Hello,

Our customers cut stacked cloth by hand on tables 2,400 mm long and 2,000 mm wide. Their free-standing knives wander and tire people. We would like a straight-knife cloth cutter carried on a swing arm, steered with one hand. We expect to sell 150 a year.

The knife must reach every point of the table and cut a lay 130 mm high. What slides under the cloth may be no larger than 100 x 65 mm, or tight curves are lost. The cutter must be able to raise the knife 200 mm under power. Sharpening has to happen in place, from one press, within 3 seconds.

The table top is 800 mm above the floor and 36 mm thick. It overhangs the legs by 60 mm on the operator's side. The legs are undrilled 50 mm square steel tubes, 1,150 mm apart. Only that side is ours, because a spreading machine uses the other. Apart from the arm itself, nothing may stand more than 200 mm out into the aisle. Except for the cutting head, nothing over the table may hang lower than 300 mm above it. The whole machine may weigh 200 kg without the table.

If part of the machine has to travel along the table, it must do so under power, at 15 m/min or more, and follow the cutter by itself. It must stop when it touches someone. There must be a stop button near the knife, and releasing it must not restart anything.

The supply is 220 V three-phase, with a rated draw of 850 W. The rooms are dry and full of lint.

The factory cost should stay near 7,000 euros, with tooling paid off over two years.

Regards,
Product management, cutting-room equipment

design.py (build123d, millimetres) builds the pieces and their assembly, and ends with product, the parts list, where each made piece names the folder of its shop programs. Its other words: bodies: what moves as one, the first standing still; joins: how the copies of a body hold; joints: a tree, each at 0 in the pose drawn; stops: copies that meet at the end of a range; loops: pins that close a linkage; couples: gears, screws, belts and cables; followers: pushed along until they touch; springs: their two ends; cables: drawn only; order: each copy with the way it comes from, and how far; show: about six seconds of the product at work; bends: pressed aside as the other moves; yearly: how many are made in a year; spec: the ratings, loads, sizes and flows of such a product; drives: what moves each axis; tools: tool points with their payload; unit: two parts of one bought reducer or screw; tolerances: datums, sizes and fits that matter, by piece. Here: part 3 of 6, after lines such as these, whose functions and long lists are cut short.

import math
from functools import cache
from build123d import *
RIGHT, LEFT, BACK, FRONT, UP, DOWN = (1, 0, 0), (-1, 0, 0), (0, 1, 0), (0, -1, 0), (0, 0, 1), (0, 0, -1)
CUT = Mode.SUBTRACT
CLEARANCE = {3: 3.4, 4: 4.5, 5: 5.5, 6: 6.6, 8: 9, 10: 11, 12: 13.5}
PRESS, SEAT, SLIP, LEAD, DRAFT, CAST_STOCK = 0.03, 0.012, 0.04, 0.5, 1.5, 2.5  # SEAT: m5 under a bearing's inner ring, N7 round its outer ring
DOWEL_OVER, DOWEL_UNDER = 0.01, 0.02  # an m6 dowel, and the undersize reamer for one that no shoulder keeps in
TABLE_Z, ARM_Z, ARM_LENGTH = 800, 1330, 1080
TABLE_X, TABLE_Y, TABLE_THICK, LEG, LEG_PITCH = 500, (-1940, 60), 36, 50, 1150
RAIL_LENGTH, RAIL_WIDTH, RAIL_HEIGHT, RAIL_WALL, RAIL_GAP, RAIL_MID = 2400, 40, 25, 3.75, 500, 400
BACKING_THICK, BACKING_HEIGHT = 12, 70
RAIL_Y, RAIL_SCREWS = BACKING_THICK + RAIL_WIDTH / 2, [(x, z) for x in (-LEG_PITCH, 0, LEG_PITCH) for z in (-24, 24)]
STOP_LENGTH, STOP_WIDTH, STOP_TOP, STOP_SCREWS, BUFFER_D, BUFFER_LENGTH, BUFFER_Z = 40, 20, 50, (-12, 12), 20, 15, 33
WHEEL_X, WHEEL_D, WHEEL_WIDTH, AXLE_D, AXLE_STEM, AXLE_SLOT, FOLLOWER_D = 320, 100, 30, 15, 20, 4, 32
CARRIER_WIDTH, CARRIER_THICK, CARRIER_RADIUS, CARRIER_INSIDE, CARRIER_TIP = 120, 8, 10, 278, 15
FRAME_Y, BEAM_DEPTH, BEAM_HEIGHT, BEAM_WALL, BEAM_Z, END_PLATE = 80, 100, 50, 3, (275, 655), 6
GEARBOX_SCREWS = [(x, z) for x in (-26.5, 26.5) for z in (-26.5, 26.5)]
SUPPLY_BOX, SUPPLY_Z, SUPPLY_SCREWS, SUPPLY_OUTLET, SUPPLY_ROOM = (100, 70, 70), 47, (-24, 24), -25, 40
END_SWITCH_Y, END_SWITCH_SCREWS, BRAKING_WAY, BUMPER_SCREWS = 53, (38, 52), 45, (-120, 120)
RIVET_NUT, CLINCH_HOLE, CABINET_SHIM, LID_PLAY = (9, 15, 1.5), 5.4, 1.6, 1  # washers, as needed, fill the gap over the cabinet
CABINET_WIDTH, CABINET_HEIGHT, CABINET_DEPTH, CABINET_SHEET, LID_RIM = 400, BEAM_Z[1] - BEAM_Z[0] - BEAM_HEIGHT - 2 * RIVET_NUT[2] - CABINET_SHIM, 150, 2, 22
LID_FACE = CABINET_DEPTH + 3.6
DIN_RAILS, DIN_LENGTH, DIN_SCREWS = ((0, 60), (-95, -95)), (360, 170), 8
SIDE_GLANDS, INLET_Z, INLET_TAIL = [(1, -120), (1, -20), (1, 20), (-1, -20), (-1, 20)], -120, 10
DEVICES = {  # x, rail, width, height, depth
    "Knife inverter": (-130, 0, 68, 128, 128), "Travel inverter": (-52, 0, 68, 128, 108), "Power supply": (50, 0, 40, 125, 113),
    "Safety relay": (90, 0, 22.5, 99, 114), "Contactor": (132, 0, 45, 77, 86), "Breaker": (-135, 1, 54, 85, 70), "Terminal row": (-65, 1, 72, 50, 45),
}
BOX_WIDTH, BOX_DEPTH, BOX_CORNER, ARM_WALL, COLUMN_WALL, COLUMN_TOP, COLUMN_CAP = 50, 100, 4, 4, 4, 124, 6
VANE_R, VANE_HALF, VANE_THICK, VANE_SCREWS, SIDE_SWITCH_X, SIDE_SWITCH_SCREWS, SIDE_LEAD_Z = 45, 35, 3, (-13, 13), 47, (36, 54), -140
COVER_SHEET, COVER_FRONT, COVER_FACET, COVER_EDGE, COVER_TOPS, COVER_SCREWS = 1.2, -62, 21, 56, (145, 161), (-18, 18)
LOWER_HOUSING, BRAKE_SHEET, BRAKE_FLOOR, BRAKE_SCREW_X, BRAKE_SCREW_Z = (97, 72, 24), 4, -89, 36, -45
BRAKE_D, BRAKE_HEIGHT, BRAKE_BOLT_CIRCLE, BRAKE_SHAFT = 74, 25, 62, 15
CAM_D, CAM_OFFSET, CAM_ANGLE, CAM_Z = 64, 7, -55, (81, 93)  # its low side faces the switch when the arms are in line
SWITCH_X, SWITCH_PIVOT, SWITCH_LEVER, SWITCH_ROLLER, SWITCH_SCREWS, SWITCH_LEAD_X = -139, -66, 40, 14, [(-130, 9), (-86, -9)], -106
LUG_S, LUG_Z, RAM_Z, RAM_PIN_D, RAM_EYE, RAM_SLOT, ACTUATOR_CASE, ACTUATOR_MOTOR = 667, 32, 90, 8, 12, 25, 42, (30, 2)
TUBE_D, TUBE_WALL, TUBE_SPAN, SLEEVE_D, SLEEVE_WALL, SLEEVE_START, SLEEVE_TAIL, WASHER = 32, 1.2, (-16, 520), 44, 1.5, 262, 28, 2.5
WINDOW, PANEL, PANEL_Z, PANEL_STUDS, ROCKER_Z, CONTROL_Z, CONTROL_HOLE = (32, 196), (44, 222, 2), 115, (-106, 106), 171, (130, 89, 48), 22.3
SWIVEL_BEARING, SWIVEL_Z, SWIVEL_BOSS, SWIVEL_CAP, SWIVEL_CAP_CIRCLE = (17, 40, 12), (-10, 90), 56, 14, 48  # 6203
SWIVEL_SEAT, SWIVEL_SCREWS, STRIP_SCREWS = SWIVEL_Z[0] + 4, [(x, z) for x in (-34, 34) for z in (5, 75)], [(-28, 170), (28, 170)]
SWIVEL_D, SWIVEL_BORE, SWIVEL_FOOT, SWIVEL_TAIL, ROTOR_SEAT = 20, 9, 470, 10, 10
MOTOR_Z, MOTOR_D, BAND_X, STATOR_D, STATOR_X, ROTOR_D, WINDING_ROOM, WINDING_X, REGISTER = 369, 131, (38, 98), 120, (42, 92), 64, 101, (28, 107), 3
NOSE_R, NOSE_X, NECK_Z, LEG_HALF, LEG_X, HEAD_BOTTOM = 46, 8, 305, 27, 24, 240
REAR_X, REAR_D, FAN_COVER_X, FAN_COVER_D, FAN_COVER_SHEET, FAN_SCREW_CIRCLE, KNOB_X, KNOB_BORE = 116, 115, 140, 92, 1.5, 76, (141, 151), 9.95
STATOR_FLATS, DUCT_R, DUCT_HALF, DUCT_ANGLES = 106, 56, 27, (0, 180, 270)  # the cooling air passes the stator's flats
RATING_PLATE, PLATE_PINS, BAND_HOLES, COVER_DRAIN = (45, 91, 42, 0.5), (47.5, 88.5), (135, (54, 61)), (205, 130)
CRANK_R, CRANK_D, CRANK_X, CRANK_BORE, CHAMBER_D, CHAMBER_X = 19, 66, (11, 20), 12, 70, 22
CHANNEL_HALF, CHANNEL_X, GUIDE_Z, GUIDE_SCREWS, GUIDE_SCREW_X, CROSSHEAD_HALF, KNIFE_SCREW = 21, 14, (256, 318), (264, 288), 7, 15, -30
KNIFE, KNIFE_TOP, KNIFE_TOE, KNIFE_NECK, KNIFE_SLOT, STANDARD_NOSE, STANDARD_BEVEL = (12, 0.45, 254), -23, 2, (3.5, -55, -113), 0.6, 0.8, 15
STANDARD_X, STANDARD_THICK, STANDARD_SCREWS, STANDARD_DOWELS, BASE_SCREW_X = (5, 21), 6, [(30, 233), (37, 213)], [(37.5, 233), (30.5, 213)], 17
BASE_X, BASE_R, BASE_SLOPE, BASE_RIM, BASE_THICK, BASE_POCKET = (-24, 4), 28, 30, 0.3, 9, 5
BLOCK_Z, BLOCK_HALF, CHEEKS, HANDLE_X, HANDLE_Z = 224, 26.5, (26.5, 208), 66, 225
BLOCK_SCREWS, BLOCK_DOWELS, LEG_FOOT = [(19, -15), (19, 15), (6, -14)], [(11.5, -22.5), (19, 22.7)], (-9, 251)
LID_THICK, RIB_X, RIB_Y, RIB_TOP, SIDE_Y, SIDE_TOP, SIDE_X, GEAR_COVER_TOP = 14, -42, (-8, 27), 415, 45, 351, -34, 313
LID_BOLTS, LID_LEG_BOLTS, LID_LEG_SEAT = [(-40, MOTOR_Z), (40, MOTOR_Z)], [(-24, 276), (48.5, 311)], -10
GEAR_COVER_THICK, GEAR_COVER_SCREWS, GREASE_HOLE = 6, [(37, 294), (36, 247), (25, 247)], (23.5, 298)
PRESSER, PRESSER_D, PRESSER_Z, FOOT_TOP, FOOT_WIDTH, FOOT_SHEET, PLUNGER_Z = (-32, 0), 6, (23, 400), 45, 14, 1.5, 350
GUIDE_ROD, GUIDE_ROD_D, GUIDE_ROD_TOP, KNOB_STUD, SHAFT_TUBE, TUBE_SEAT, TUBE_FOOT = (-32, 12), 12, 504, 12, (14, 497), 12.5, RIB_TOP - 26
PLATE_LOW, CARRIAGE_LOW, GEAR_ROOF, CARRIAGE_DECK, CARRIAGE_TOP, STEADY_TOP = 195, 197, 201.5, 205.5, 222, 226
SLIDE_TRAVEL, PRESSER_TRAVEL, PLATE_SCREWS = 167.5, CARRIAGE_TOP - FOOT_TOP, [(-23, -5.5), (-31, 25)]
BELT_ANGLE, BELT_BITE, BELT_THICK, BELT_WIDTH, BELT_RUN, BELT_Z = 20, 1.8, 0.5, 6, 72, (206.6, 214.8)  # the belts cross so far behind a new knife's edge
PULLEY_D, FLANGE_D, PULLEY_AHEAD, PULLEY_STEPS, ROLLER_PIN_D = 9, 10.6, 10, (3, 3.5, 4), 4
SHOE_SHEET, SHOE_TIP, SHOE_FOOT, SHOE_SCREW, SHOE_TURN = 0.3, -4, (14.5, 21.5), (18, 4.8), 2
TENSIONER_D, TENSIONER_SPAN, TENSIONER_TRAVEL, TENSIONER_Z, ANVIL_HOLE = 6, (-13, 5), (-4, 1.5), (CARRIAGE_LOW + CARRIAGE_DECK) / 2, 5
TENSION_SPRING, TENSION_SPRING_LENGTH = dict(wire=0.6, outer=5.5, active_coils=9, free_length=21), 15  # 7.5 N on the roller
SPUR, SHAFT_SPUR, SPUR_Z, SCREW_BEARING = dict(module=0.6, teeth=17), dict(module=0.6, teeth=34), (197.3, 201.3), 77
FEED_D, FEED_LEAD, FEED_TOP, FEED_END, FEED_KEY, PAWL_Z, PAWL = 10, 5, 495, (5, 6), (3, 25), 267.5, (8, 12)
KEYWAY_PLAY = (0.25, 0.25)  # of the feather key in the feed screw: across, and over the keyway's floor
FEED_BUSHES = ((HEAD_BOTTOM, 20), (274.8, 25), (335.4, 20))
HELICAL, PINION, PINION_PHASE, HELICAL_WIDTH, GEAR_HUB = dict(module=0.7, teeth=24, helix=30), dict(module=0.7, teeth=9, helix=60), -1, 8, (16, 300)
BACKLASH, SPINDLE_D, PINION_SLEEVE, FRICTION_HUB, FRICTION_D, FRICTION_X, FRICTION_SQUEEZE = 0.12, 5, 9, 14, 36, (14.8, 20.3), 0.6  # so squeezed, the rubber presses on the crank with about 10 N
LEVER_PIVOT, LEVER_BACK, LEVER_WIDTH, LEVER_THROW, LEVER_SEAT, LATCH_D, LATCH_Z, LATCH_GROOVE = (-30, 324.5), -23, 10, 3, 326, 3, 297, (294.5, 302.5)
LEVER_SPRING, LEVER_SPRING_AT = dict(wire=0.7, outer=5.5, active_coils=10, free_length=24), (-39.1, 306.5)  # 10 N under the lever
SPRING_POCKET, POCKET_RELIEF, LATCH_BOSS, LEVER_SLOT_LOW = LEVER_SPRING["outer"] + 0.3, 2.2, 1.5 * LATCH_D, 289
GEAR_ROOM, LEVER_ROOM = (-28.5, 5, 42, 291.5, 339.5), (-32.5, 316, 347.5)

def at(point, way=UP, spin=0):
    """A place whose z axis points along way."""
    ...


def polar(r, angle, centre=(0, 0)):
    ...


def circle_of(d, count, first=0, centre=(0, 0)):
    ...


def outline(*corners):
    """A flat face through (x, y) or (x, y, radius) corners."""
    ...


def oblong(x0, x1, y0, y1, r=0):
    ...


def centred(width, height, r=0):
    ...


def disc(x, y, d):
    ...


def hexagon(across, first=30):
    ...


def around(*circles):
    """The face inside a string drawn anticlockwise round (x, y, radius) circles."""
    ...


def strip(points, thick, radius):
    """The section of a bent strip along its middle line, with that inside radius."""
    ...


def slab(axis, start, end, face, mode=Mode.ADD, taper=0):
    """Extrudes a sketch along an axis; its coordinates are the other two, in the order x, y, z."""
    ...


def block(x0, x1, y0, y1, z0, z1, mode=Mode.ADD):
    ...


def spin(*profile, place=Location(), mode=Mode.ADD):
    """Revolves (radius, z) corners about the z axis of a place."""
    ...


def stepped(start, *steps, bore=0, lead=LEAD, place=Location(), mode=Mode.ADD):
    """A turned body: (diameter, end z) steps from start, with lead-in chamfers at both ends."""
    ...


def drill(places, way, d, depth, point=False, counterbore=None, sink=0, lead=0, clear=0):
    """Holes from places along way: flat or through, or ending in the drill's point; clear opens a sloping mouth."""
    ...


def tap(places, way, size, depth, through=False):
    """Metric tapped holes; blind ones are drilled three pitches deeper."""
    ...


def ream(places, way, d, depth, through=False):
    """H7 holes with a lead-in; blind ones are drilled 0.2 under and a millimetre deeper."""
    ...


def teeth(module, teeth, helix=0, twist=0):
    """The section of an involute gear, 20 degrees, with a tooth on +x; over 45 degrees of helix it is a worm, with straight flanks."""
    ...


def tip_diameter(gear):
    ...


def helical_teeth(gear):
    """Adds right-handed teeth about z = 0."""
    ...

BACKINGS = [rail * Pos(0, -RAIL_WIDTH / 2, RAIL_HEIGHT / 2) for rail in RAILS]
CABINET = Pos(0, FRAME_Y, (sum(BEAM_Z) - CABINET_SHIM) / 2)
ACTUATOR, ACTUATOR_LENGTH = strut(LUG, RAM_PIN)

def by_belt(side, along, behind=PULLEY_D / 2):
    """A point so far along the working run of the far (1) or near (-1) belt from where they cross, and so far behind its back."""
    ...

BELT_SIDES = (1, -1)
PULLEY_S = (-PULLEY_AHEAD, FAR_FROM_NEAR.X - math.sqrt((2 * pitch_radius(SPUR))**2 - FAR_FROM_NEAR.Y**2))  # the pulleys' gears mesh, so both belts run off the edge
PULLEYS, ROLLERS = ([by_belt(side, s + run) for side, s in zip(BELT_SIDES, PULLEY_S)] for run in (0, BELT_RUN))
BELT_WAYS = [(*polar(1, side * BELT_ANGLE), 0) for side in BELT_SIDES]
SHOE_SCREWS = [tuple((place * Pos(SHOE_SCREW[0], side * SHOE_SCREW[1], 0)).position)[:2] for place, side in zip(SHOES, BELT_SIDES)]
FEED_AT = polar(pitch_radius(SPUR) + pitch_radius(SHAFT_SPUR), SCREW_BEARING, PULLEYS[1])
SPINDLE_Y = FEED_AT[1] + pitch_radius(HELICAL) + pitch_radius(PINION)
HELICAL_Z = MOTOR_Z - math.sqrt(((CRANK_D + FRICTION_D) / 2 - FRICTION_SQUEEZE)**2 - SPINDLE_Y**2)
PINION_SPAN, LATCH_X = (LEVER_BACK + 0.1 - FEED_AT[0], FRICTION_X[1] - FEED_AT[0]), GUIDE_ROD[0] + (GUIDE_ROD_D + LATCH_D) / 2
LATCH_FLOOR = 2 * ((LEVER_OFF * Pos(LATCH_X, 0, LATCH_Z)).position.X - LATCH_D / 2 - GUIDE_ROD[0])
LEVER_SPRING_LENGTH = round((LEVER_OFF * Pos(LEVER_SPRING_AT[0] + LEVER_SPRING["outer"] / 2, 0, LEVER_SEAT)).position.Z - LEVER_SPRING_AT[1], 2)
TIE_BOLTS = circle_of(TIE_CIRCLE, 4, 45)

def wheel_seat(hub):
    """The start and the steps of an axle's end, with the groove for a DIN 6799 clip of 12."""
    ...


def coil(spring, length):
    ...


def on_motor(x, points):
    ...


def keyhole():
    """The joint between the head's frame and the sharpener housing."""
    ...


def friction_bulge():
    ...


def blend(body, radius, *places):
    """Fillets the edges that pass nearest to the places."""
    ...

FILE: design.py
def make_handle_bracket():
    half = STANDARD_THICK / 2 + 0.02
    with BuildPart() as bracket:
        slab("z", BLOCK_Z, HEAD_BOTTOM, outline((0.5, -BLOCK_HALF, 2), (25, -BLOCK_HALF, 3), (25, -8, 3.5), (HANDLE_X, -8), (HANDLE_X, 8), (25, 8, 3.5), (25, BLOCK_HALF, 3), (0.5, BLOCK_HALF, 2)))
        block(CHEEKS[0], 50, -8, 8, CHEEKS[1], BLOCK_Z)
        block(50, HANDLE_X, -8, 8, HANDLE_Z - 8, BLOCK_Z)
        slab("z", CHEEKS[1], HEAD_BOTTOM, oblong(-5, 45.5, -half, half, 3), CUT)
        drill([(*p, BLOCK_Z) for p in BLOCK_SCREWS], UP, CLEARANCE[5], 20, counterbore=(9, 5.5))
        ream([(*p, BLOCK_Z) for p in BLOCK_DOWELS], UP, 4 - DOWEL_UNDER, HEAD_BOTTOM - BLOCK_Z, through=True)  # dowels keep the standard's slot in line with the knife
        drill([(x, 8, z) for x, z in STANDARD_SCREWS], FRONT, CLEARANCE[4], 8, counterbore=(7.5, 0.3), clear=5)
        tap([(x, -8, z) for x, z in STANDARD_SCREWS], BACK, 4, 8, through=True)
        ream([(x, 8, z) for x, z in STANDARD_DOWELS], FRONT, 4 - DOWEL_UNDER, 16, through=True)
        tap([(HANDLE_X, 0, HANDLE_Z)], LEFT, 8, 12)
    return bracket.part


def make_handle():
    with BuildPart() as handle:
        spin((0, 0), (9, 0), (14.5, 9, 8), (14.5, 22, 8), (9.5, 32, 12), (13.8, 92, 40), (13, 104, 9), (0, 104))
        tap([(0, 0, 0)], UP, 8, 24)
    return handle.part


def make_presser_leg():
    with BuildPart() as leg:
        stepped(PRESSER_Z[0], (PRESSER_D, PRESSER_Z[1]), lead=0)
        block(-PRESSER_D, 1 - PRESSER_D / 2, -PRESSER_D, PRESSER_D, PRESSER_Z[0], FOOT_TOP + 1, CUT)
    return leg.part


def make_presser_foot():
    t = FOOT_SHEET
    sole, top, tail = BASE_THICK + t / 2, FOOT_TOP - t / 2, PRESSER[0] + 1 - PRESSER_D / 2 - t / 2
    with BuildPart() as foot:
        slab("y", -FOOT_WIDTH / 2, FOOT_WIDTH / 2, strip([(16, sole), (-12, sole), (tail - 15, sole + 9.5), (tail - 15, top), (tail, top), (tail, PRESSER_Z[0])], t, 5.5))
        slab("z", 0, BASE_THICK + 2 * t, oblong(-7, 20, -3.5, 3.5, 3), CUT)
        for side in (-1, 1):
            slab("z", 0, FOOT_TOP, outline((-15, side * FOOT_WIDTH / 2), (-24, side * PRESSER_D / 2), (-60, side * PRESSER_D / 2), (-60, side * FOOT_WIDTH / 2)), CUT)
    return foot.part


# ---------------------------------------------------------------- sharpener

@cache
def sharpener_casting():
    """The sharpener housing as cast, parted at its joint with the frame."""
    with BuildPart() as plate:
        slab("x", CAST_STOCK, -LID_THICK, keyhole(), taper=DRAFT)
        fillet([e for e in plate.edges().group_by(Axis.X)[0] if e.center().Z > HEAD_BOTTOM + 2], 5)
    with BuildPart() as rib:
        slab("x", CAST_STOCK, RIB_X, oblong(*RIB_Y, HEAD_BOTTOM - 3, RIB_TOP + 3), taper=DRAFT)
        fillet(rib.edges().group_by(Axis.X)[0].sort_by(SortBy.LENGTH)[-2:], 6)
    with BuildPart() as housing:
        add([plate.part, rib.part])
        slab("x", CAST_STOCK, RIB_X, oblong(12, SIDE_Y, HEAD_BOTTOM - 3, GEAR_COVER_TOP), taper=DRAFT)
        slab("x", CAST_STOCK, SIDE_X, oblong(13, SIDE_Y, GEAR_COVER_TOP - 10, SIDE_TOP, 3), taper=DRAFT)
        slab("x", CAST_STOCK, 3 - LID_THICK, friction_bulge(), taper=DRAFT)
        blend(housing, 3, (-LID_THICK, RIB_Y[0], 324), (-LID_THICK, RIB_Y[1], 375), (-24, RIB_Y[1], SIDE_TOP))
    return housing.part


def make_sharpener_housing():
    (floor, front, back, low, top), slot, bottom = GEAR_ROOM, LEVER_WIDTH / 2 + 0.1, HEAD_BOTTOM
    with BuildPart() as housing:
        add(sharpener_casting())
        block(0, CAST_STOCK, -MOTOR_D, MOTOR_D, 0, 2 * MOTOR_Z, CUT)
        block(-60, 1, -40, 60, 0, bottom, CUT)
        block(-60, 1, -40, 60, RIB_TOP, 500, CUT)
        drill(on_motor(0, [(0, 0)]), LEFT, CHAMBER_D - 2, 5)
        slab("x", 0, -5, oblong(-15, 15, 0, MOTOR_Z), CUT)
        slab("x", 0, floor, oblong(front, back, low, top, 4.2), CUT)
        slab("x", 0, LEVER_ROOM[0], oblong(SPINDLE_Y - slot, SPINDLE_Y + slot, LEVER_SLOT_LOW, LEVER_ROOM[2], 4.2), CUT)
        slab("x", 0, SIDE_X, oblong(SPINDLE_Y - slot, SPINDLE_Y + slot, *LEVER_ROOM[1:], 4.2), CUT)
        slab("x", RIB_X, PRESSER[0] + 4, oblong(-3.5, 3.5, GEAR_COVER_TOP - 4, PLUNGER_Z - 6, 3.5), CUT)
        for z, way, depth in ((bottom, UP, 71.5), (RIB_TOP, DOWN, 73.5)):
            drill([(*PRESSER, z)], way, PRESSER_D + 0.3, depth)
        ream([(*GUIDE_ROD, bottom)], UP, GUIDE_ROD_D + 2, RIB_TOP - bottom, through=True)  # one seat for both bushes
        ream([(*FEED_AT, bottom)], UP, FEED_D + 2, sum(FEED_BUSHES[2]) + 2 - bottom, through=True)  # and one for the feed screw's three
        ream([(*FEED_AT, RIB_TOP)], DOWN, TUBE_SEAT, RIB_TOP - sum(FEED_BUSHES[2]) - 1)
        drill([(-LID_THICK, y, z) for y, z in LID_BOLTS], RIGHT, CLEARANCE[4], LID_THICK, counterbore=(7.5, LID_THICK - 8))
        drill([(RIB_X, y, z) for y, z in LID_LEG_BOLTS], RIGHT, CLEARANCE[3], -RIB_X, counterbore=(6, LID_LEG_SEAT - RIB_X))
        tap([(RIB_X, y, z) for y, z in GEAR_COVER_SCREWS], RIGHT, 3, 6)
        drill([(RIB_X, *GREASE_HOLE)], RIGHT, 6, floor - RIB_X)  # gears, latch and feed screw are greased here, behind the cover
        tap([(RIB_X, PRESSER[1], PLUNGER_Z)], RIGHT, 4, PRESSER[0] - RIB_X, through=True)
        ream([(LEVER_PIVOT[0], SIDE_Y, LEVER_PIVOT[1])], FRONT, 4 - DOWEL_UNDER, 22.5)
        with BuildSketch(Plane.YZ.offset(RIB_X)), Locations((SPINDLE_Y, LEVER_SPRING_AT[1])):  # the lever's spring stands in this pocket, which the gear cover shuts
            Rectangle(SPRING_POCKET, GEAR_COVER_TOP - LEVER_SPRING_AT[1], align=(Align.CENTER, Align.MIN))
            with Locations((0, POCKET_RELIEF / 2)):
                SlotCenterToCenter(SPRING_POCKET, POCKET_RELIEF)
        extrude(amount=SPRING_POCKET, mode=CUT)
        drill([(GUIDE_ROD[0] + (LATCH_FLOOR + LATCH_D) / 2, SIDE_Y, LATCH_Z)], FRONT, LATCH_D + 1, SIDE_Y - back + 2)  # the latch pin is driven in, and oiled, here
        ream([(FEED_AT[0], SIDE_Y, PAWL_Z)], FRONT, PAWL[0], SIDE_Y - FEED_AT[1], through=True)
        tap([(FEED_AT[0], SIDE_Y, PAWL_Z)], FRONT, 10, 14)
    return housing.part


@cache
def gear_cover_casting():
    low, face = HEAD_BOTTOM + 1, RIB_X - GEAR_COVER_THICK
    with BuildPart() as cover:
        slab("x", RIB_X + CAST_STOCK, face, outline((RIB_Y[0], low, 4), (SIDE_Y - 2, low, 4), (SIDE_Y - 2, GEAR_COVER_TOP, 4), (17, GEAR_COVER_TOP, 4), (17, GEAR_COVER_TOP - 10, 4), (RIB_Y[0], GEAR_COVER_TOP - 10, 4)), taper=DRAFT)
        fillet(cover.edges().group_by(Axis.X)[0], 2)
        spin((0, 0), (19, 0), (13.5, 8.5, 14), (0, 8.5), place=at((face + 0.5, 19, 272), LEFT))
        blend(cover, 3, (face, 0, 272))
    return cover.part


def make_gear_cover():
    with BuildPart() as cover:
        add(gear_cover_casting())
        block(RIB_X, 0, -MOTOR_D, MOTOR_D, 0, MOTOR_Z, CUT)
        drill([(RIB_X - GEAR_COVER_THICK, y, z) for y, z in GEAR_COVER_SCREWS], RIGHT, CLEARANCE[3], GEAR_COVER_THICK, counterbore=(6, 3))
    return cover.part


def make_lever_spindle():
    with BuildPart() as spindle:
        stepped(LEVER_BACK - 11, (SPINDLE_D + PRESS, LEVER_BACK), (SPINDLE_D + 0.5 - SLIP, FRICTION_X[1] + 0.1), (8, FRICTION_X[1] + 1.1), lead=0.3)
    return spindle.part


def make_sharpener_lever():
    """Pressed down, it lifts the friction wheel against the crank and takes its latch pin out of the guide rod's groove. The pin then rides on the rod and
    holds the wheel in, until the carriage comes home and the spring throws it into the groove again."""
    (x, z), back, top, half = LEVER_PIVOT, LEVER_BACK, LEVER_ROOM[2] - 4.5, LEVER_WIDTH / 2
    with BuildPart() as lever:
        slab("y", SPINDLE_Y - half, SPINDLE_Y + half, outline(
            (LATCH_X - LATCH_BOSS, LATCH_Z - LATCH_BOSS, 4), (LATCH_X + LATCH_BOSS, LATCH_Z - LATCH_BOSS, 4), (LATCH_X + LATCH_BOSS, LATCH_Z + 3, 10), (back, LATCH_Z + 13, 10),
            (back, top - 2, 2), (x - 7, top, 4), (x - 24, z + 11, 1.5), (x - 22, z + 6, 1.5),
            (x - 14.5, z + 8.5, 2.4), (x - 12, LEVER_SEAT, 0.5), (x - 4, LEVER_SEAT, 2.4), (x - 4, z - 4, 3), (LATCH_X - LATCH_BOSS, z - 9, 4)))
        ream([(x, SPINDLE_Y + half, z)], FRONT, 4.04, LEVER_WIDTH, through=True)
        ream([(LATCH_X, SPINDLE_Y + half, LATCH_Z)], FRONT, LATCH_D - DOWEL_UNDER, LEVER_WIDTH, through=True)
        ream([(back, SPINDLE_Y, HELICAL_Z)], LEFT, SPINDLE_D, 12)
    return lever.part


def make_lever_spring():
    return coil(LEVER_SPRING, LEVER_SPRING_LENGTH)


def make_helical_pinion():
    """A worm of nine starts, whose sleeve carries the friction wheel."""
    with BuildPart() as pinion:
        helical_teeth(PINION)
        stepped(PINION_SPAN[0], (PINION_SLEEVE, PINION_SPAN[1]), lead=0.3)
        stepped(PINION_SPAN[0], (SPINDLE_D + 0.5, PINION_SPAN[1]), lead=0, mode=CUT)
    return pinion.part


def make_helical_gear():
    """The feed screw slides through it, on a feather key that is tight in the gear."""
    low, half = GEAR_HUB[1] - HELICAL_Z, HELICAL_WIDTH / 2
    with BuildPart() as gear:
        helical_teeth(HELICAL)
        stepped(low, (GEAR_HUB[0], 0), lead=0.3)
        stepped(low, (FEED_D, half), lead=0, mode=CUT)
        block(0, FEED_D / 2 + 1.4, (PRESS - FEED_KEY[0]) / 2, (FEED_KEY[0] - PRESS) / 2, low, half, CUT)
    return gear.part


def make_spur_gear(gear, bore):
    with BuildPart() as spur:
        slab("z", *SPUR_Z, teeth(**gear))
        slab("z", *SPUR_Z, disc(0, 0, bore), CUT)
    return spur.part


def make_shaft_gear():
    return make_spur_gear(SHAFT_SPUR, FEED_END[0])


def make_pulley_gear():
    return make_spur_gear(SPUR, PULLEY_STEPS[1])


def belt_track(z):
    """The steps of a flanged track for the belt at that height."""
    return (FLANGE_D, z - 0.2), (PULLEY_D, z + BELT_WIDTH + 0.2), (FLANGE_D, z + BELT_WIDTH + 1)


def make_pulley(*steps):
    """It stands free above the carriage, so its belt slips off by hand."""
    foot, seat, journal = PULLEY_STEPS
    with BuildPart() as pulley:
        stepped(PLATE_LOW, (foot - SLIP, SPUR_Z[0]), (seat + PRESS, SPUR_Z[1]), (journal - SLIP, CARRIAGE_DECK + 0.1), *steps, lead=0.2)
    return pulley.part


def make_far_pulley():
    return make_pulley(*belt_track(BELT_Z[0]))


def make_near_pulley():
    return make_pulley((7, BELT_Z[1] - 1), *belt_track(BELT_Z[1]))


def make_belt_roller():
    """Turned over, it takes the upper belt."""
    with BuildPart() as roller:
        stepped(CARRIAGE_DECK + 0.1, *belt_track(BELT_Z[0])[:2], (FLANGE_D, BELT_Z[1] + BELT_WIDTH + 1), bore=ROLLER_PIN_D + 0.1, lead=0.2)
    return roller.part


def make_roller_pin():
    top = BELT_Z[1] + BELT_WIDTH + 1.2
    with BuildPart() as pin:
        stepped(TENSIONER_Z - 2.4, (3 + PRESS, TENSIONER_Z + TENSIONER_D / 2), (ROLLER_PIN_D, top), (6.5, top + 1.2), lead=0.2)
    return pin.part


def make_tensioner():
    """About the roller's pin. Its spring keeps the belt taut; pushed in, it lets the belt off."""
    with BuildPart() as plunger:
        stepped(TENSIONER_SPAN[0], (TENSIONER_D - SLIP, TENSIONER_SPAN[1]))
        ream([(0, TENSIONER_D / 2, 0)], FRONT, 3, TENSIONER_D, through=True)
    return plunger.part


def make_tension_spring():
    return coil(TENSION_SPRING, TENSION_SPRING_LENGTH)


def make_shoe(side, z):
    """From its tip: a leaf spring behind the belt, which the knife's edge bends back by 0.6, with 2.5 N. It is swung in on its screw as the knife wears."""
    t, top = SHOE_SHEET, z + BELT_WIDTH - 0.4
    with BuildPart() as shoe:
        slab("x", *SHOE_FOOT, strip([(side * t / 2, top), (side * t / 2, CARRIAGE_DECK + t / 2), (side * 7.8, CARRIAGE_DECK + t / 2)], t, 4 * t))
        block(0, SHOE_FOOT[0], 0, side * t, z + 0.8, top)
        drill([(SHOE_SCREW[0], side * SHOE_SCREW[1], CARRIAGE_DECK)], UP, CLEARANCE[3], t)
    return shoe.part


def make_far_shoe():
    return make_shoe(1, BELT_Z[0])


def make_near_shoe():
    return make_shoe(-1, BELT_Z[1])


def gear_box_plan(*back):
    """The outline of the carriage's front, clear of the presser's leg and loop."""
    return outline((-27, -9.5, 4), *back, (-3, 30, 10), (-42, 30, 8), (-42, 3.8, 3), (-27, 3.8, 3.2))

def make_carriage():
    """A greased gear box in front of the knife, and a wing for each belt."""
    ends, knife, inner, outer = [s + BELT_RUN + 7 for s in PULLEY_S], by_belt(1, 10.3, -0.3), -0.3, 9.3
    far, near = ([(-2, side * knife[1], 3.2), (knife[0], side * knife[1]), (*by_belt(side, end, inner), 1), (*by_belt(side, end, outer), 1), (*by_belt(side, root, outer), 6)]
                 for side, end, root in zip(BELT_SIDES, ends, (12, 1)))
    with BuildPart() as carriage:
        slab("z", CARRIAGE_LOW, CARRIAGE_DECK, gear_box_plan(*reversed(near), *far))
        slab("z", CARRIAGE_DECK, CARRIAGE_TOP, around((*GUIDE_ROD, 8), (GUIDE_ROD[0] - 2, 21, 7)))
        slab("z", CARRIAGE_LOW, GEAR_ROOF, around(*[(*centre, tip_diameter(gear) / 2 + 0.3) for centre, gear in ((PULLEYS[1], SPUR), (PULLEYS[0], SPUR), (FEED_AT, SHAFT_SPUR))]), CUT)
        for side, s, end, way in zip(BELT_SIDES, PULLEY_S, ends, BELT_WAYS):
            first, last = (by_belt(side, s + BELT_RUN + travel) for travel in TENSIONER_TRAVEL)
            slab("z", TENSIONER_Z + 1.5, CARRIAGE_DECK, around((*first, ROLLER_PIN_D / 2 + 0.05), (*last, ROLLER_PIN_D / 2 + 0.05)), CUT)
            drill([(*by_belt(side, end), TENSIONER_Z)], tuple(-v for v in way), TENSIONER_D, 7 - TENSIONER_SPAN[0] + TENSION_SPRING_LENGTH, point=True, lead=0.3)  # reamed down to the cone
        ream([(*GUIDE_ROD, CARRIAGE_TOP)], DOWN, 9, CARRIAGE_TOP - CARRIAGE_LOW, through=True)
        ream([(*p, CARRIAGE_DECK) for p in PULLEYS], DOWN, PULLEY_STEPS[2], CARRIAGE_DECK - GEAR_ROOF, through=True)
        ream([(*FEED_AT, CARRIAGE_DECK)], DOWN, FEED_END[1], CARRIAGE_DECK - GEAR_ROOF, through=True)
        tap([(*p, CARRIAGE_DECK) for p in SHOE_SCREWS], DOWN, 3, CARRIAGE_DECK - CARRIAGE_LOW, through=True)
        tap([(*PLATE_SCREWS[0], CARRIAGE_LOW)], UP, 3, CARRIAGE_DECK - CARRIAGE_LOW, through=True)
        tap([(*PLATE_SCREWS[1], CARRIAGE_LOW)], UP, 3, 8)
        drill([(*p, CARRIAGE_LOW) for p in ROLLERS], UP, ANVIL_HOLE, TENSIONER_Z - CARRIAGE_LOW)  # an anvil backs the tensioner here while its pin is pressed in
    return carriage.part


def make_carriage_plate():
    """It shuts the gear box and carries the pulleys' lower ends."""
    thick = CARRIAGE_LOW - PLATE_LOW
    with BuildPart() as plate:
        slab("z", PLATE_LOW, CARRIAGE_LOW, gear_box_plan((-2, -9.5, 2)))
        drill([(*GUIDE_ROD, CARRIAGE_LOW)], DOWN, CLEARANCE[5], thick)
        drill([(*p, CARRIAGE_LOW) for p in PLATE_SCREWS], DOWN, CLEARANCE[3], thick)
        ream([(*p, CARRIAGE_LOW) for p in PULLEYS], DOWN, PULLEY_STEPS[0], thick, through=True)
    return plate.part


def make_leg_steady():
    with BuildPart() as steady:
        slab("z", CARRIAGE_TOP, STEADY_TOP, around((PRESSER[0] - 0.5, PRESSER[1], 6), (*GUIDE_ROD, 8), (GUIDE_ROD[0] - 2, 21, 7)))
        drill([(*PRESSER, STEADY_TOP)], DOWN, PRESSER_D + 0.5, STEADY_TOP - CARRIAGE_TOP)
        drill([(*GUIDE_ROD, STEADY_TOP)], DOWN, 9.1, STEADY_TOP - CARRIAGE_TOP)
    return steady.part


def make_guide_rod():
    d = GUIDE_ROD_D - SLIP
    with BuildPart() as rod:
        stepped(CARRIAGE_LOW + 0.5, (9 - SLIP / 2, STEADY_TOP), (d, LATCH_GROOVE[0]), (LATCH_FLOOR, LATCH_GROOVE[1]), (d, GUIDE_ROD_TOP), (3.8, GUIDE_ROD_TOP + 2), (5, GUIDE_ROD_TOP + KNOB_STUD))
        tap([(0, 0, CARRIAGE_LOW + 0.5)], UP, 5, 12)
    return rod.part


def make_rod_knob():
    with BuildPart() as knob:
        spin((0, 0), (4.8, 0), (4.4, 19, 3.8), (0, 19))
        tap([(0, 0, 0)], UP, 5, KNOB_STUD + 1.5)
    return knob.part


def make_shaft_tube():
    d, top = SHAFT_TUBE
    with BuildPart() as tube:
        stepped(TUBE_FOOT, (TUBE_SEAT + PRESS, RIB_TOP), (d, top), lead=0.3)
        drill([(0, 0, TUBE_FOOT)], UP, FEED_D + 0.3, FEED_TOP + 1 - TUBE_FOOT)
    return tube.part


# ---------------------------------------------------------------- standard parts and bought units

HEADS = {  # diameter, height and key of each head
    "ISO4762": {3: (5.5, 3, 2.5), 4: (7, 4, 3), 5: (8.5, 5, 4), 6: (10, 6, 5), 8: (13, 8, 6), 12: (18, 12, 10)},
    "ISO7380": {4: (7.6, 2.2, 2.5), 6: (10.5, 3.3, 4)},
    "ISO10642": {3: (6.72, 1.86, 2), 8: (17.92, 4.96, 5)},
    "ISO4017": {4: (7, 2.8, 0), 8: (13, 5.3, 0), 12: (18, 7.5, 0)},
}
SCREWS = {  # those of the head, and all set screws, go in with a medium thread locker
    "Rail screw": ("ISO10642", 8, 30), "Stop screw": ("ISO4762", 6, 16), "Gearbox screw": ("ISO4762", 6, 16), "End switch screw": ("ISO4762", 4, 25),
    "Bumper screw": ("ISO4762", 6, 16), "Supply screw": ("ISO4762", 6, 16), "Side switch screw": ("ISO4762", 3, 20), "Vane screw": ("ISO4762", 4, 10), "Cabinet screw": ("ISO7380", 6, 16), "Sheet screw": ("ISO7380", 4, 6), "Board screw": ("ISO4762", 3, 8),
    "Foot bolt": ("ISO4017", 12, 30), "Jacking screw": ("ISO4026", 10, 20), "Housing bolt": ("ISO4762", 12, 35), "Cover screw": ("ISO7380", 4, 8), "Earth screw": ("ISO4762", 4, 5),
    "Plug screw": ("ISO4762", 3, 8), "Dome bolt": ("ISO4762", 8, 25), "Lower housing bolt": ("ISO4762", 8, 40), "Bracket screw": ("ISO7380", 4, 10),
    "Brake screw": ("ISO4762", 4, 30), "Hub screw": ("ISO4026", 4, 10), "Switch screw": ("ISO4762", 4, 30), "Cam screw": ("ISO4026", 5, 16), "Plate screw": ("ISO10642", 8, 20),
    "Swivel screw": ("ISO4762", 6, 20), "Slip ring screw": ("ISO4762", 3, 25), "Strip screw": ("ISO4762", 3, 16), "Sleeve screw": ("ISO4026", 5, 8),
    "Hanger screw": ("ISO4762", 5, 14), "Pad screw": ("ISO4762", 3, 20), "Tie bolt": ("ISO4762", 5, 80), "Fan cover screw": ("ISO7380", 4, 30),
    "Crank screw": ("ISO4762", 5, 16), "Shoe screw": ("ISO4762", 3, 8), "Guide screw": ("ISO4762", 3, 10), "Knife screw": ("ISO4762", 4, 6), "Block screw": ("ISO4762", 5, 20), "Standard screw": ("ISO4762", 4, 16),
    "Base screw": ("ISO10642", 3, 12), "Lid screw": ("ISO4762", 4, 16), "Short lid screw": ("ISO4762", 3, 16),
    "Gear cover screw": ("ISO4762", 3, 8), "Pawl screw": ("ISO4026", 10, 10), "Rod screw": ("ISO4762", 5, 12), "Carriage screw": ("ISO4762", 3, 8),
}
LOCKED = ("Stop screw", "Cabinet screw", "Sheet screw", "Vane screw", "Cover screw", "Knife screw", "Rod screw")  # their grip is under one diameter, so they are bought with a locking patch, DIN 267-28
NUTS = {3: (5.5, 2.4), 4: (7, 3.2), 10: (16, 8.4), 12: (18, 10.8), 20: (30, 18)}
CLIPS = {9: (18.5, 1.1), 12: (23, 1.3)}


@cache
def make_screw(name):
    kind, d, length = SCREWS[name]
    across, high, key = HEADS[kind][d] if kind in HEADS else (d, 0, d / 2)
    shank = [(0, -length), (0.4 * d, -length), (d / 2, 0.1 * d - length)]
    top = 0 if kind in ("ISO10642", "ISO4026") else high
    with BuildPart() as screw:
        head = {"ISO10642": [(d / 2, -high), (across / 2, 0)], "ISO4762": [(d / 2, 0), (across / 2, 0), (across / 2, high, 0.1 * d)],
                "ISO7380": [(d / 2, 0), (across / 2, 0), (across / 2, 0.15 * high), (0.42 * across, 0.62 * high), (0.24 * across, high)]}.get(kind, [(d / 2, 0)])
        spin(*shank, *head, (0, top if key else 0))
        if key:
            slab("z", top - 0.5 * d, top, hexagon(key), CUT)
        else:
            slab("z", 0, high, hexagon(across))
    return screw.part


def screws(name, frame, points, way):
    """Screws of that name with their heads toward way."""
    return [frame * at(p, way) * make_screw(name) for p in points]


@cache
def make_nut(d, across=0, high=0):
    across, high = (across, high) if across else NUTS[d]
    with BuildPart() as nut:
        slab("z", 0, high, hexagon(across))
        drill([(0, 0, 0)], UP, d, high)
    return nut.part


@cache
def make_ring(bore, outside, width, lead=0.0):
    """A washer, bush, seal, ring nut or, without a bore, a dowel or rod."""
    with BuildPart() as ring:
        stepped(0, (outside, width), bore=bore, lead=lead)
    return ring.part


@cache
def make_clip(groove):
    outside, thick = CLIPS[groove]
    with BuildPart() as clip:
        stepped(0, (outside, thick), bore=groove, lead=0)
        slab("z", 0, thick, outline((0, -0.42 * groove), (outside, -0.42 * groove), (outside, 0.42 * groove), (0, 0.42 * groove)), CUT)
    return clip.part


@cache
def make_inner_ring(d, outside, width, taper=0):
    race = d / 2 + 0.16 * (outside - d)
    with BuildPart() as ring:
        flank = [(race + taper * 1.6, 0), (race + taper * 1.6, 4), (race, width)] if taper else [(race, 0), (race, width)]
        spin((d / 2 + 0.3, 0), *flank, (d / 2 + 0.3, width), (d / 2, width - 0.3), (d / 2, 0.3))
    return ring.part


@cache
def make_outer_ring(d, outside, width, taper=0, flange=0):
    race, r, shield = d / 2 + 0.16 * (outside - d) + 0.03, outside / 2, outside / 2 - 0.12 * (outside - d)
    with BuildPart() as ring:
        if taper:
            spin((race + taper * 1.6, 4), (r - 0.3, 4), (r, 4.3), (r, width - 0.3), (r - 0.3, width), (race, width))
        else:
            rim = [(r + 1.25, 0), (r + 1.25, flange), (r, flange)] if flange else [(r - 0.3, 0), (r, 0.3)]
            spin((race, 0.3), (shield, 0.3), (shield, 0), *rim, (r, width - 0.3), (r - 0.3, width), (shield, width), (shield, width - 0.3), (race, width - 0.3))
    return ring.part


def make_rivet_nut():
    d, length, head = RIVET_NUT
    with BuildPart() as nut:
        stepped(-length, (d, 0), (13, head), bore=6, lead=0.3)
    return nut.part


def make_clinch_nut():
    with BuildPart() as nut:
        stepped(-0.9, (CLINCH_HOLE, 0), (7.9, 2), bore=4, lead=0)
    return nut.part


def make_pull_dowel(d, length):
    """ISO 8735, tapped M5 for a puller."""
    with BuildPart() as dowel:
        stepped(0, (d + DOWEL_OVER, length), lead=0.8)
        drill([(0, 0, 0)], UP, 5, 8)
    return dowel.part


def make_key(width, length):
    with BuildPart() as key:
        slab("x", 0, width, oblong(-width / 2, width / 2, 0, length, width / 2))
    return key.part


def make_table_top():
    with BuildPart() as top:
        block(TABLE_X - RAIL_LENGTH / 2, TABLE_X + RAIL_LENGTH / 2, *TABLE_Y, TABLE_Z - TABLE_THICK, TABLE_Z)
    return top.part


def table_threads():
    return [(bar * Pos(x, -BACKING_THICK, z)).position for bar in BACKINGS for x, z in RAIL_SCREWS]


def make_table_frame():
    top, sides, bays = TABLE_Z - TABLE_THICK, (-LEG, sum(TABLE_Y)), [TABLE_X + k * LEG_PITCH - LEG / 2 for k in (-1, 0, 1)]
    with BuildPart() as frame:
        for y in sides:
            block(bays[0], bays[-1] + LEG, y, y + LEG, top - LEG, top)
            for x in bays:
                block(x, x + LEG, y, y + LEG, 0, top)
        for x in bays:
            for z in (top - LEG, 200):
                block(x, x + LEG, sides[1], sides[0], z, z + LEG)
        drill(table_threads(), FRONT, 8, 24)
        drill([(TABLE_X, 0, SUPPLY_Z + z) for z in SUPPLY_SCREWS], FRONT, 6, 16)
    return frame.part


def make_buffer():
    with BuildPart() as buffer:
        stepped(-8, (6, 0), (BUFFER_D, BUFFER_LENGTH))
    return buffer.part


def make_wheel(driven=False):
    with BuildPart() as wheel:
        stepped(-WHEEL_WIDTH / 2, (WHEEL_D, WHEEL_WIDTH / 2), bore=AXLE_D if driven else 24.1, lead=2)
        spin((16, 9), (38, 9), (40, WHEEL_WIDTH / 2), (14, WHEEL_WIDTH / 2), mode=CUT)
        if driven:
            block(0, AXLE_D / 2 + 2.3, -2.5, 2.5, -WHEEL_WIDTH, WHEEL_WIDTH, CUT)
    return wheel.part


def make_follower_stud():
    with BuildPart() as stud:
        stepped(-17, (21, -15.1), (16, -1), (21, 0), (12, 23))
    return stud.part


def make_gear_motor(end):
    """About its output shaft, from the carrier's back; the motor points to the trolley's middle."""
    with BuildPart() as motor:
        slab("y", 0, 72, oblong(-48, 48, -72, 45, 10))
        stepped(0, (74, 18), (106, 40), (100, 170), (110, 245), lead=3, place=at((-48 * end, 38, -35), (-end, 0, 0)))
        block(-190 * end, -110 * end, 80, 122, -70, 0)
        drill([(0, 0, 0)], BACK, 25.1, 60)
        drill([(x, 0, z) for x, z in GEARBOX_SCREWS], BACK, 6, 12)
    return motor.part


def make_gear_motor_shaft():
    face = FRAME_Y - RAIL_Y
    with BuildPart() as shaft:
        stepped(*wheel_seat(WHEEL_WIDTH / 2), (AXLE_STEM, face + 0.5), (25, face + 59.9))
        slab("x", AXLE_D / 2 - 3, AXLE_D, oblong(-2.5, 2.5, -12.5, 12.5, 2.5), CUT)
    return shaft.part


def make_end_switch():
    """It senses sideways, and comes alongside the end stop a braking way before the buffer is met."""
    with BuildPart() as switch:
        block(END_SWITCH_SCREWS[0] - 6, CARRIER_WIDTH / 2 + BUFFER_LENGTH + BRAKING_WAY, -9, 9, 0, 18)
        drill([(x, 0, 0) for x in END_SWITCH_SCREWS], UP, CLEARANCE[4], 18)
    return switch.part


def make_side_switch():
    with BuildPart() as switch:
        block(-6, 6, SIDE_SWITCH_SCREWS[0] - 12, SIDE_SWITCH_SCREWS[1] + 6, 0, 12)
        drill([(0, y, 0) for y in SIDE_SWITCH_SCREWS], UP, CLEARANCE[3], 12)
    return switch.part


def make_bumper():
    with BuildPart() as bumper:
        slab("z", -190, 190, outline((END_PLATE, -45), (END_PLATE + 70, -45, 30), (END_PLATE + 70, 45, 30), (END_PLATE, 45)))
        drill([(END_PLATE, 0, z) for z in BUMPER_SCREWS], RIGHT, 6, 14)
    return bumper.part


def make_din_rail(length):
    """EN 60715, 35 x 7.5."""
    with BuildPart() as rail:
        slab("x", -length / 2, length / 2, outline((0, -13.5), (6.5, -13.5), (6.5, -17.5), (7.5, -17.5), (7.5, -12.5), (1, -12.5), (1, 12.5), (7.5, 12.5), (7.5, 17.5), (6.5, 17.5), (6.5, 13.5), (0, 13.5)))
        drill([(side * (length / 2 - DIN_SCREWS), 0, 0) for side in (-1, 1)], BACK, CLEARANCE[4], 1)
    return rail.part


def device_place(name):
    x, rail = DEVICES[name][:2]
    return CABINET * Pos(x, CABINET_SHEET, DIN_RAILS[rail][1])


def device(name):
    """A cabinet device with its rail foot and terminal steps, in its place."""
    width, height, depth = DEVICES[name][2:]
    with BuildPart() as unit:
        slab("x", -width / 2, width / 2, outline((4, -height / 2), (0.7 * depth, -height / 2), (0.7 * depth, -0.3 * height), (depth, -0.3 * height), (depth, 0.3 * height), (0.7 * depth, 0.3 * height), (0.7 * depth, height / 2), (4, height / 2)))
        block(-width, width, 6.5, 7.5, -17.5, 17.5, CUT)
        block(-width, width, 0, 7.5, -15, 15, CUT)
    return device_place(name) * unit.part


def make_supply_box():
    """On the table's middle leg, with the isolator's knob toward -x."""
    width, depth, height = SUPPLY_BOX
    with BuildPart() as box:
        slab("y", 0, depth, centred(width, height, 6))
        stepped(0, (44, 4), (30, 22), lead=1, place=at((-width / 2, depth / 2, 0), LEFT))
        drill([(0, depth, z) for z in SUPPLY_SCREWS], FRONT, CLEARANCE[6], depth, counterbore=(11, depth - 5))
        drill([(width / 2, depth / 2, 0)], LEFT, 25, SUPPLY_ROOM)
        drill([(SUPPLY_OUTLET, depth, 0)], FRONT, 25, SUPPLY_ROOM)
    return box.part


def make_lid_seal():
    """Squeezed between the cabinet's rim and its lid, it keeps lint off the inverters."""
    width, height = CABINET_WIDTH - 2, CABINET_HEIGHT - 2
    with BuildPart() as seal:
        slab("y", LID_FACE - COVER_SHEET, CABINET_DEPTH, Face(centred(width, height).outer_wire(), [centred(width - 16, height - 16).outer_wire()]))
    return seal.part


def make_mains_inlet():
    with BuildPart() as inlet:
        stepped(-INLET_TAIL, (25, 0), (38, 6), (34, 32))
        drill([(0, 0, 32)], DOWN, 28, 20, lead=1)
        for p in circle_of(16, 4, 45):
            stepped(11, (3, 27), place=Pos(*p, 0))
    return inlet.part


@cache
def make_gland(thread, outside, height, bore, reach=8):
    with BuildPart() as gland:
        stepped(-reach, (thread, 0), (outside - 3, 6), (outside, height), bore=bore, lead=0.8)
        slab("z", 0, 3.5, Face(hexagon(outside - 2).outer_wire(), [disc(0, 0, bore).outer_wire()]))
    return gland.part


@cache
def make_grommet(hole, bore, grip):
    with BuildPart() as grommet:
        stepped(-1.5, (hole + 2, 0), (hole, grip), (hole + 2, grip + 1.5), bore=bore, lead=0)
    return grommet.part


@cache
def make_plug_base(length, width, flange, holes):
    with BuildPart() as base:
        slab("z", 0, 3.5, centred(*flange, 3))
        slab("z", 0, 27, centred(width, length, 3))
        drill([(*p, 0) for p in holes], UP, CLEARANCE[3], 3.5)
    return base.part


@cache
def make_plug_hood(length, width, top, entry, thread):
    """On its base, with the cable's entry toward -y."""
    with BuildPart() as shell:
        slab("z", 27, 36, centred(width, length, 3))
        slab("x", 1 - width / 2, width / 2 - 1, outline((1 - length / 2, 36), (length / 2 - 1, 36), (length / 2 - 7, top, 4), (5 - length / 2, top, 4)))
        stepped(0, (thread + 5, -entry[0]), lead=0, place=at((0, 0, entry[1]), FRONT))
        slab("x", 0.4 - width / 2, width / 2 - 0.4, oblong(8 - length / 2, length / 2 - 8, 40, 48, 1.5))
        drill([(0, *entry)], BACK, thread, 10)
    return shell.part


@cache
def make_plug_latch(length, width):
    """The stirrup that locks hood to base."""
    with BuildPart() as latch:
        slab("z", 21, 32, Face(centred(width + 3, length + 3, 4).outer_wire(), [centred(width, length, 3).outer_wire()]))
        stepped(-length / 2, (9, length / 2), place=at((width / 2 + 5, 0, 27), BACK))
        for side in (-1, 1):
            slab("y", side * length / 2, side * (length / 2 + 1.5), around((0, 14, 5), (2, 25, 6.5)))
            stepped(0, (5, 2.7), place=at((0, side * length / 2, 14), (0, side, 0)))
    return latch.part


def make_sleeve_cap():
    with BuildPart() as cap:
        spin((0, 0), (SLEEVE_D / 2 - 0.3, 0), (SLEEVE_D / 2 - 0.3, -12), (SLEEVE_D / 2 + 1.8, -12), (SLEEVE_D / 2 + 1.8, 3, 3), (0, 3))
    return cap.part


def make_limit_switch():
    top = BOX_DEPTH / 2
    with BuildPart() as switch:
        slab("y", -14, 14, oblong(SWITCH_X, SWITCH_PIVOT - 10, top, top + 25, 2))
        slab("y", -11, 11, oblong(SWITCH_PIVOT - 11, SWITCH_PIVOT + 10, top + 1, top + 24, 2))
        drill([(*p, top) for p in SWITCH_SCREWS], UP, CLEARANCE[4], 25)
        drill([(SWITCH_PIVOT, 0, top + 24)], DOWN, 6.1, 10)
        drill([(SWITCH_X + 22, -14, top + 12)], BACK, 15, 2)
    return switch.part


def make_switch_lever():
    with BuildPart() as lever:
        slab("z", CAM_Z[0] - 2.5, CAM_Z[0] - 0.5, around((0, 0, 6), (SWITCH_LEVER, 0, 3.5)))
        slab("z", BOX_DEPTH / 2 + 14, CAM_Z[0] - 2.5, disc(0, 0, 6))
        slab("z", CAM_Z[0] - 0.5, CAM_Z[0] + 7, disc(SWITCH_LEVER, 0, SWITCH_ROLLER))
    return lever.part


def make_brake():
    with BuildPart() as brake:
        stepped(BRAKE_FLOOR - BRAKE_HEIGHT, (BRAKE_D, BRAKE_FLOOR), bore=32.2, lead=1)
        drill([(*p, BRAKE_FLOOR) for p in circle_of(BRAKE_BOLT_CIRCLE, 4, 45)], DOWN, CLEARANCE[4], BRAKE_HEIGHT)
    return brake.part


def make_brake_hub():
    low, top = BRAKE_FLOOR - BRAKE_HEIGHT - 8, BRAKE_FLOOR - 1
    with BuildPart() as hub:
        stepped(low, (32, top), bore=BRAKE_SHAFT, lead=1)
        drill([(16, 0, low + 4)], LEFT, 4, 12)
    return hub.part


def make_brake_plug():
    with BuildPart() as plug:
        stepped(-6, (16, 0), (19, 3), (15, 9), (19, 19), (13, 36), (15, 44), bore=6)
    return plug.part


def make_actuator_gearbox():
    with BuildPart() as case:
        slab("x", -RAM_EYE / 2, RAM_EYE / 2, around((0, 0, 8), (0, 16, 8.1)))
        slab("z", 14, ACTUATOR_CASE, oblong(-16, 16, -13, 17, 5))
        slab("z", 16, ACTUATOR_CASE, oblong(10, 46, -13, 15, 3))
        drill([(*ACTUATOR_MOTOR, ACTUATOR_CASE)], DOWN, 22, 10)
        drill([(0, 0, ACTUATOR_CASE)], DOWN, 22, 10)
        drill([(-RAM_EYE, 0, 0)], RIGHT, RAM_PIN_D + 0.05, 2 * RAM_EYE)
    return case.part


def make_actuator_tube():
    with BuildPart() as tube:
        slab("z", ACTUATOR_CASE, 185, centred(24, 26, 3))
        stepped(ACTUATOR_CASE - 10, (22, ACTUATOR_CASE), lead=0)
        drill([(0, 0, ACTUATOR_CASE)], UP, 18.1, 185)
    return tube.part


def make_actuator_motor():
    with BuildPart() as motor:
        stepped(ACTUATOR_CASE - 10, (22, ACTUATOR_CASE + 8), (28, 135), lead=1, place=Pos(*ACTUATOR_MOTOR, 0))
    return motor.part


def make_actuator_rod():
    """From its eye, whose slot is as long as the stroke: the rod only lifts, and the head comes down by its own weight less the balancers' pull."""
    with BuildPart() as rod:
        slab("x", -RAM_EYE / 2, RAM_EYE / 2, around((0, RAM_SLOT, 8), (0, -16, 7)))
        stepped(round(90 - ACTUATOR_LENGTH), (18, -18))
        slab("x", -RAM_EYE, RAM_EYE, around((0, 0, RAM_PIN_D / 2 + 0.025), (0, RAM_SLOT, RAM_PIN_D / 2 + 0.025)), CUT)
    return rod.part


def make_slip_ring():
    with BuildPart() as stator:
        stepped(0, (SWIVEL_BOSS, 3), (35, 44), lead=0.5)
        drill([(0, 0, 0)], UP, 12.1, 20)
        drill([(*p, 0) for p in circle_of(SWIVEL_CAP_CIRCLE, 3, 90)], UP, CLEARANCE[3], 3)
    return stator.part


def make_slip_ring_rotor():
    with BuildPart() as rotor:
        stepped(-16, (ROTOR_SEAT + 0.08, -3.5), (12, 19.9), lead=0.5)
    return rotor.part


def make_terminal_strip():
    with BuildPart() as terminals:
        block(-34, 34, -11, 11, 0, 8)
        with GridLocations(5.8, 1, 8, 1):
            Box(4.8, 18, 18, align=(Align.CENTER, Align.CENTER, Align.MIN))
        drill([(x, 0, 0) for x, _ in STRIP_SCREWS], UP, CLEARANCE[3], 8)
    return terminals.part


def make_control_body():
    with BuildPart() as body:
        stepped(-44, (22, 1), (26, 9), lead=1)
        drill([(0, 0, 9)], DOWN, 18.1, 10)
    return body.part


def make_legend_plate():
    with BuildPart() as plate:
        slab("z", 0, 1, oblong(-13, 13, -15, 20, 1))
        drill([(0, 0, 0)], UP, CONTROL_HOLE, 1)
    return plate.part


def make_control_knob(kind):
    with BuildPart() as knob:
        stepped(-1, (18, 9.2), (22, 17), lead=1.5)
        if kind == "selector":
            slab("z", 17, 26, around((*polar(9, 225), 3), (*polar(13, 45), 2)))
        if kind == "joystick":
            spin((0, 17), (6, 17), (2, 26), (2, 42), (4.5, 48, 3), (4, 56, 3), (0, 56))
    return knob.part


def make_rocker_frame():
    with BuildPart() as frame:
        slab("z", -24, 0, centred(19.2, 27.2))
        slab("z", 0, 2, centred(23, 30, 1))
        slab("z", -4, 2, centred(16.2, 22.2), CUT)
        for side in (-1, 1):
            slab("x", -5, 5, outline((side * 13, -PANEL[2]), (side * 14.1, -PANEL[2]), (side * 13.6, -8), (side * 13, -8)))
            block(-10, 10, side * 11.6, side * 12.6, -16, -1, CUT)
    return frame.part


def make_rocker():
    with BuildPart() as rocker:
        slab("x", -8, 8, outline((-11, -4), (11, -4), (11, 7), (0, 3.5), (-11, 3)))
    return rocker.part


def make_stator():
    with BuildPart() as stator:
        stepped(STATOR_X[0] - 12, (98, STATOR_X[0]), (STATOR_D, STATOR_X[1]), (98, STATOR_X[1] + 12), bore=ROTOR_D + 0.8, lead=3)
        slab("z", STATOR_X[0] - 12, STATOR_X[1] + 12, centred(STATOR_FLATS, STATOR_FLATS), Mode.INTERSECT)
        drill([(*p, STATOR_X[0]) for p in TIE_BOLTS], UP, 6, STATOR_X[1] - STATOR_X[0])
    return stator.part


def make_rating_plate():
    """Blank, and bent to the band."""
    first, last, height, thick = RATING_PLATE
    with BuildPart() as plate:
        stepped(first, (MOTOR_D + 2 * thick, last), bore=MOTOR_D, lead=0)
        slab("x", -MOTOR_D, 0, oblong(-height / 2, height / 2, first, last, 2), Mode.INTERSECT)
        drill([(-MOTOR_D / 2 - 1, 0, x) for x in PLATE_PINS], RIGHT, 2.2, 2)
    return plate.part


def make_plate_pin():
    with BuildPart() as pin:
        spin((0, -4), (0.8, -4), (1, -3.6), (1, 0), (1.85, 0), (1.85, 1.3, 1.2), (0, 1.3))
    return pin.part


def make_fan():
    with BuildPart() as fan:
        stepped(REAR_X + 4, (20, REAR_X + 16), bore=10, lead=0)
        stepped(REAR_X + 4, (66, REAR_X + 5.5), bore=10, lead=0)
        with Locations((0, 0, REAR_X + 10)), PolarLocations(21, 8):
            Box(23, 1.5, 12)
    return fan.part


def make_knife():
    """About the wrist pin's height, bevelled as the belts grind it. Its open slot slips onto the slackened screw; its neck clears the parked belts through the whole stroke."""
    (width, thick, length), (neck, high, low) = KNIFE, KNIFE_NECK
    toe, bevel = KNIFE_TOP - length, thick / 2 / math.tan(math.radians(BELT_ANGLE))
    with BuildPart() as knife:
        slab("z", toe, KNIFE_TOP, outline((0, 0), (bevel, -thick / 2), (width, -thick / 2), (width, thick / 2), (bevel, thick / 2)))
        slab("y", -thick, thick, outline((0, toe, KNIFE_TOE), (width, toe), (width, KNIFE_TOP), (0, KNIFE_TOP), (0, high + 5), (neck, high), (neck, low), (0, low - 14)), Mode.INTERSECT)
        slab("y", -thick, thick, around((GUIDE_SCREW_X, KNIFE_SCREW, 2.1), (GUIDE_SCREW_X, KNIFE_TOP, 2.1)), CUT)
    return knife.part


def make_belt(k):
    loop = lambda extra: around((*PULLEYS[k], PULLEY_D / 2 + extra), (*ROLLERS[k], PULLEY_D / 2 + extra))
    with BuildPart() as belt:
        slab("z", BELT_Z[k], BELT_Z[k] + BELT_WIDTH, Face(loop(BELT_THICK).outer_wire(), [loop(0).outer_wire()]))
    return belt.part


def make_feed_screw():
    """A right-hand and a left-hand groove, joined at both ends, take it down and back on its pawl while it turns one way."""
    half = (FEED_KEY[0] + KEYWAY_PLAY[0]) / 2
    with BuildPart() as screw:
        stepped(SPUR_Z[0], (FEED_END[0] + PRESS, SPUR_Z[1]), (FEED_END[1] - SLIP, CARRIAGE_DECK + 0.1), (FEED_D - SLIP, FEED_TOP))
        block(FEED_D / 2 + 1.4 - FEED_KEY[0] - KEYWAY_PLAY[1], FEED_D, -half, half, GEAR_HUB[1] - 3, FEED_TOP, CUT)
    return screw.part
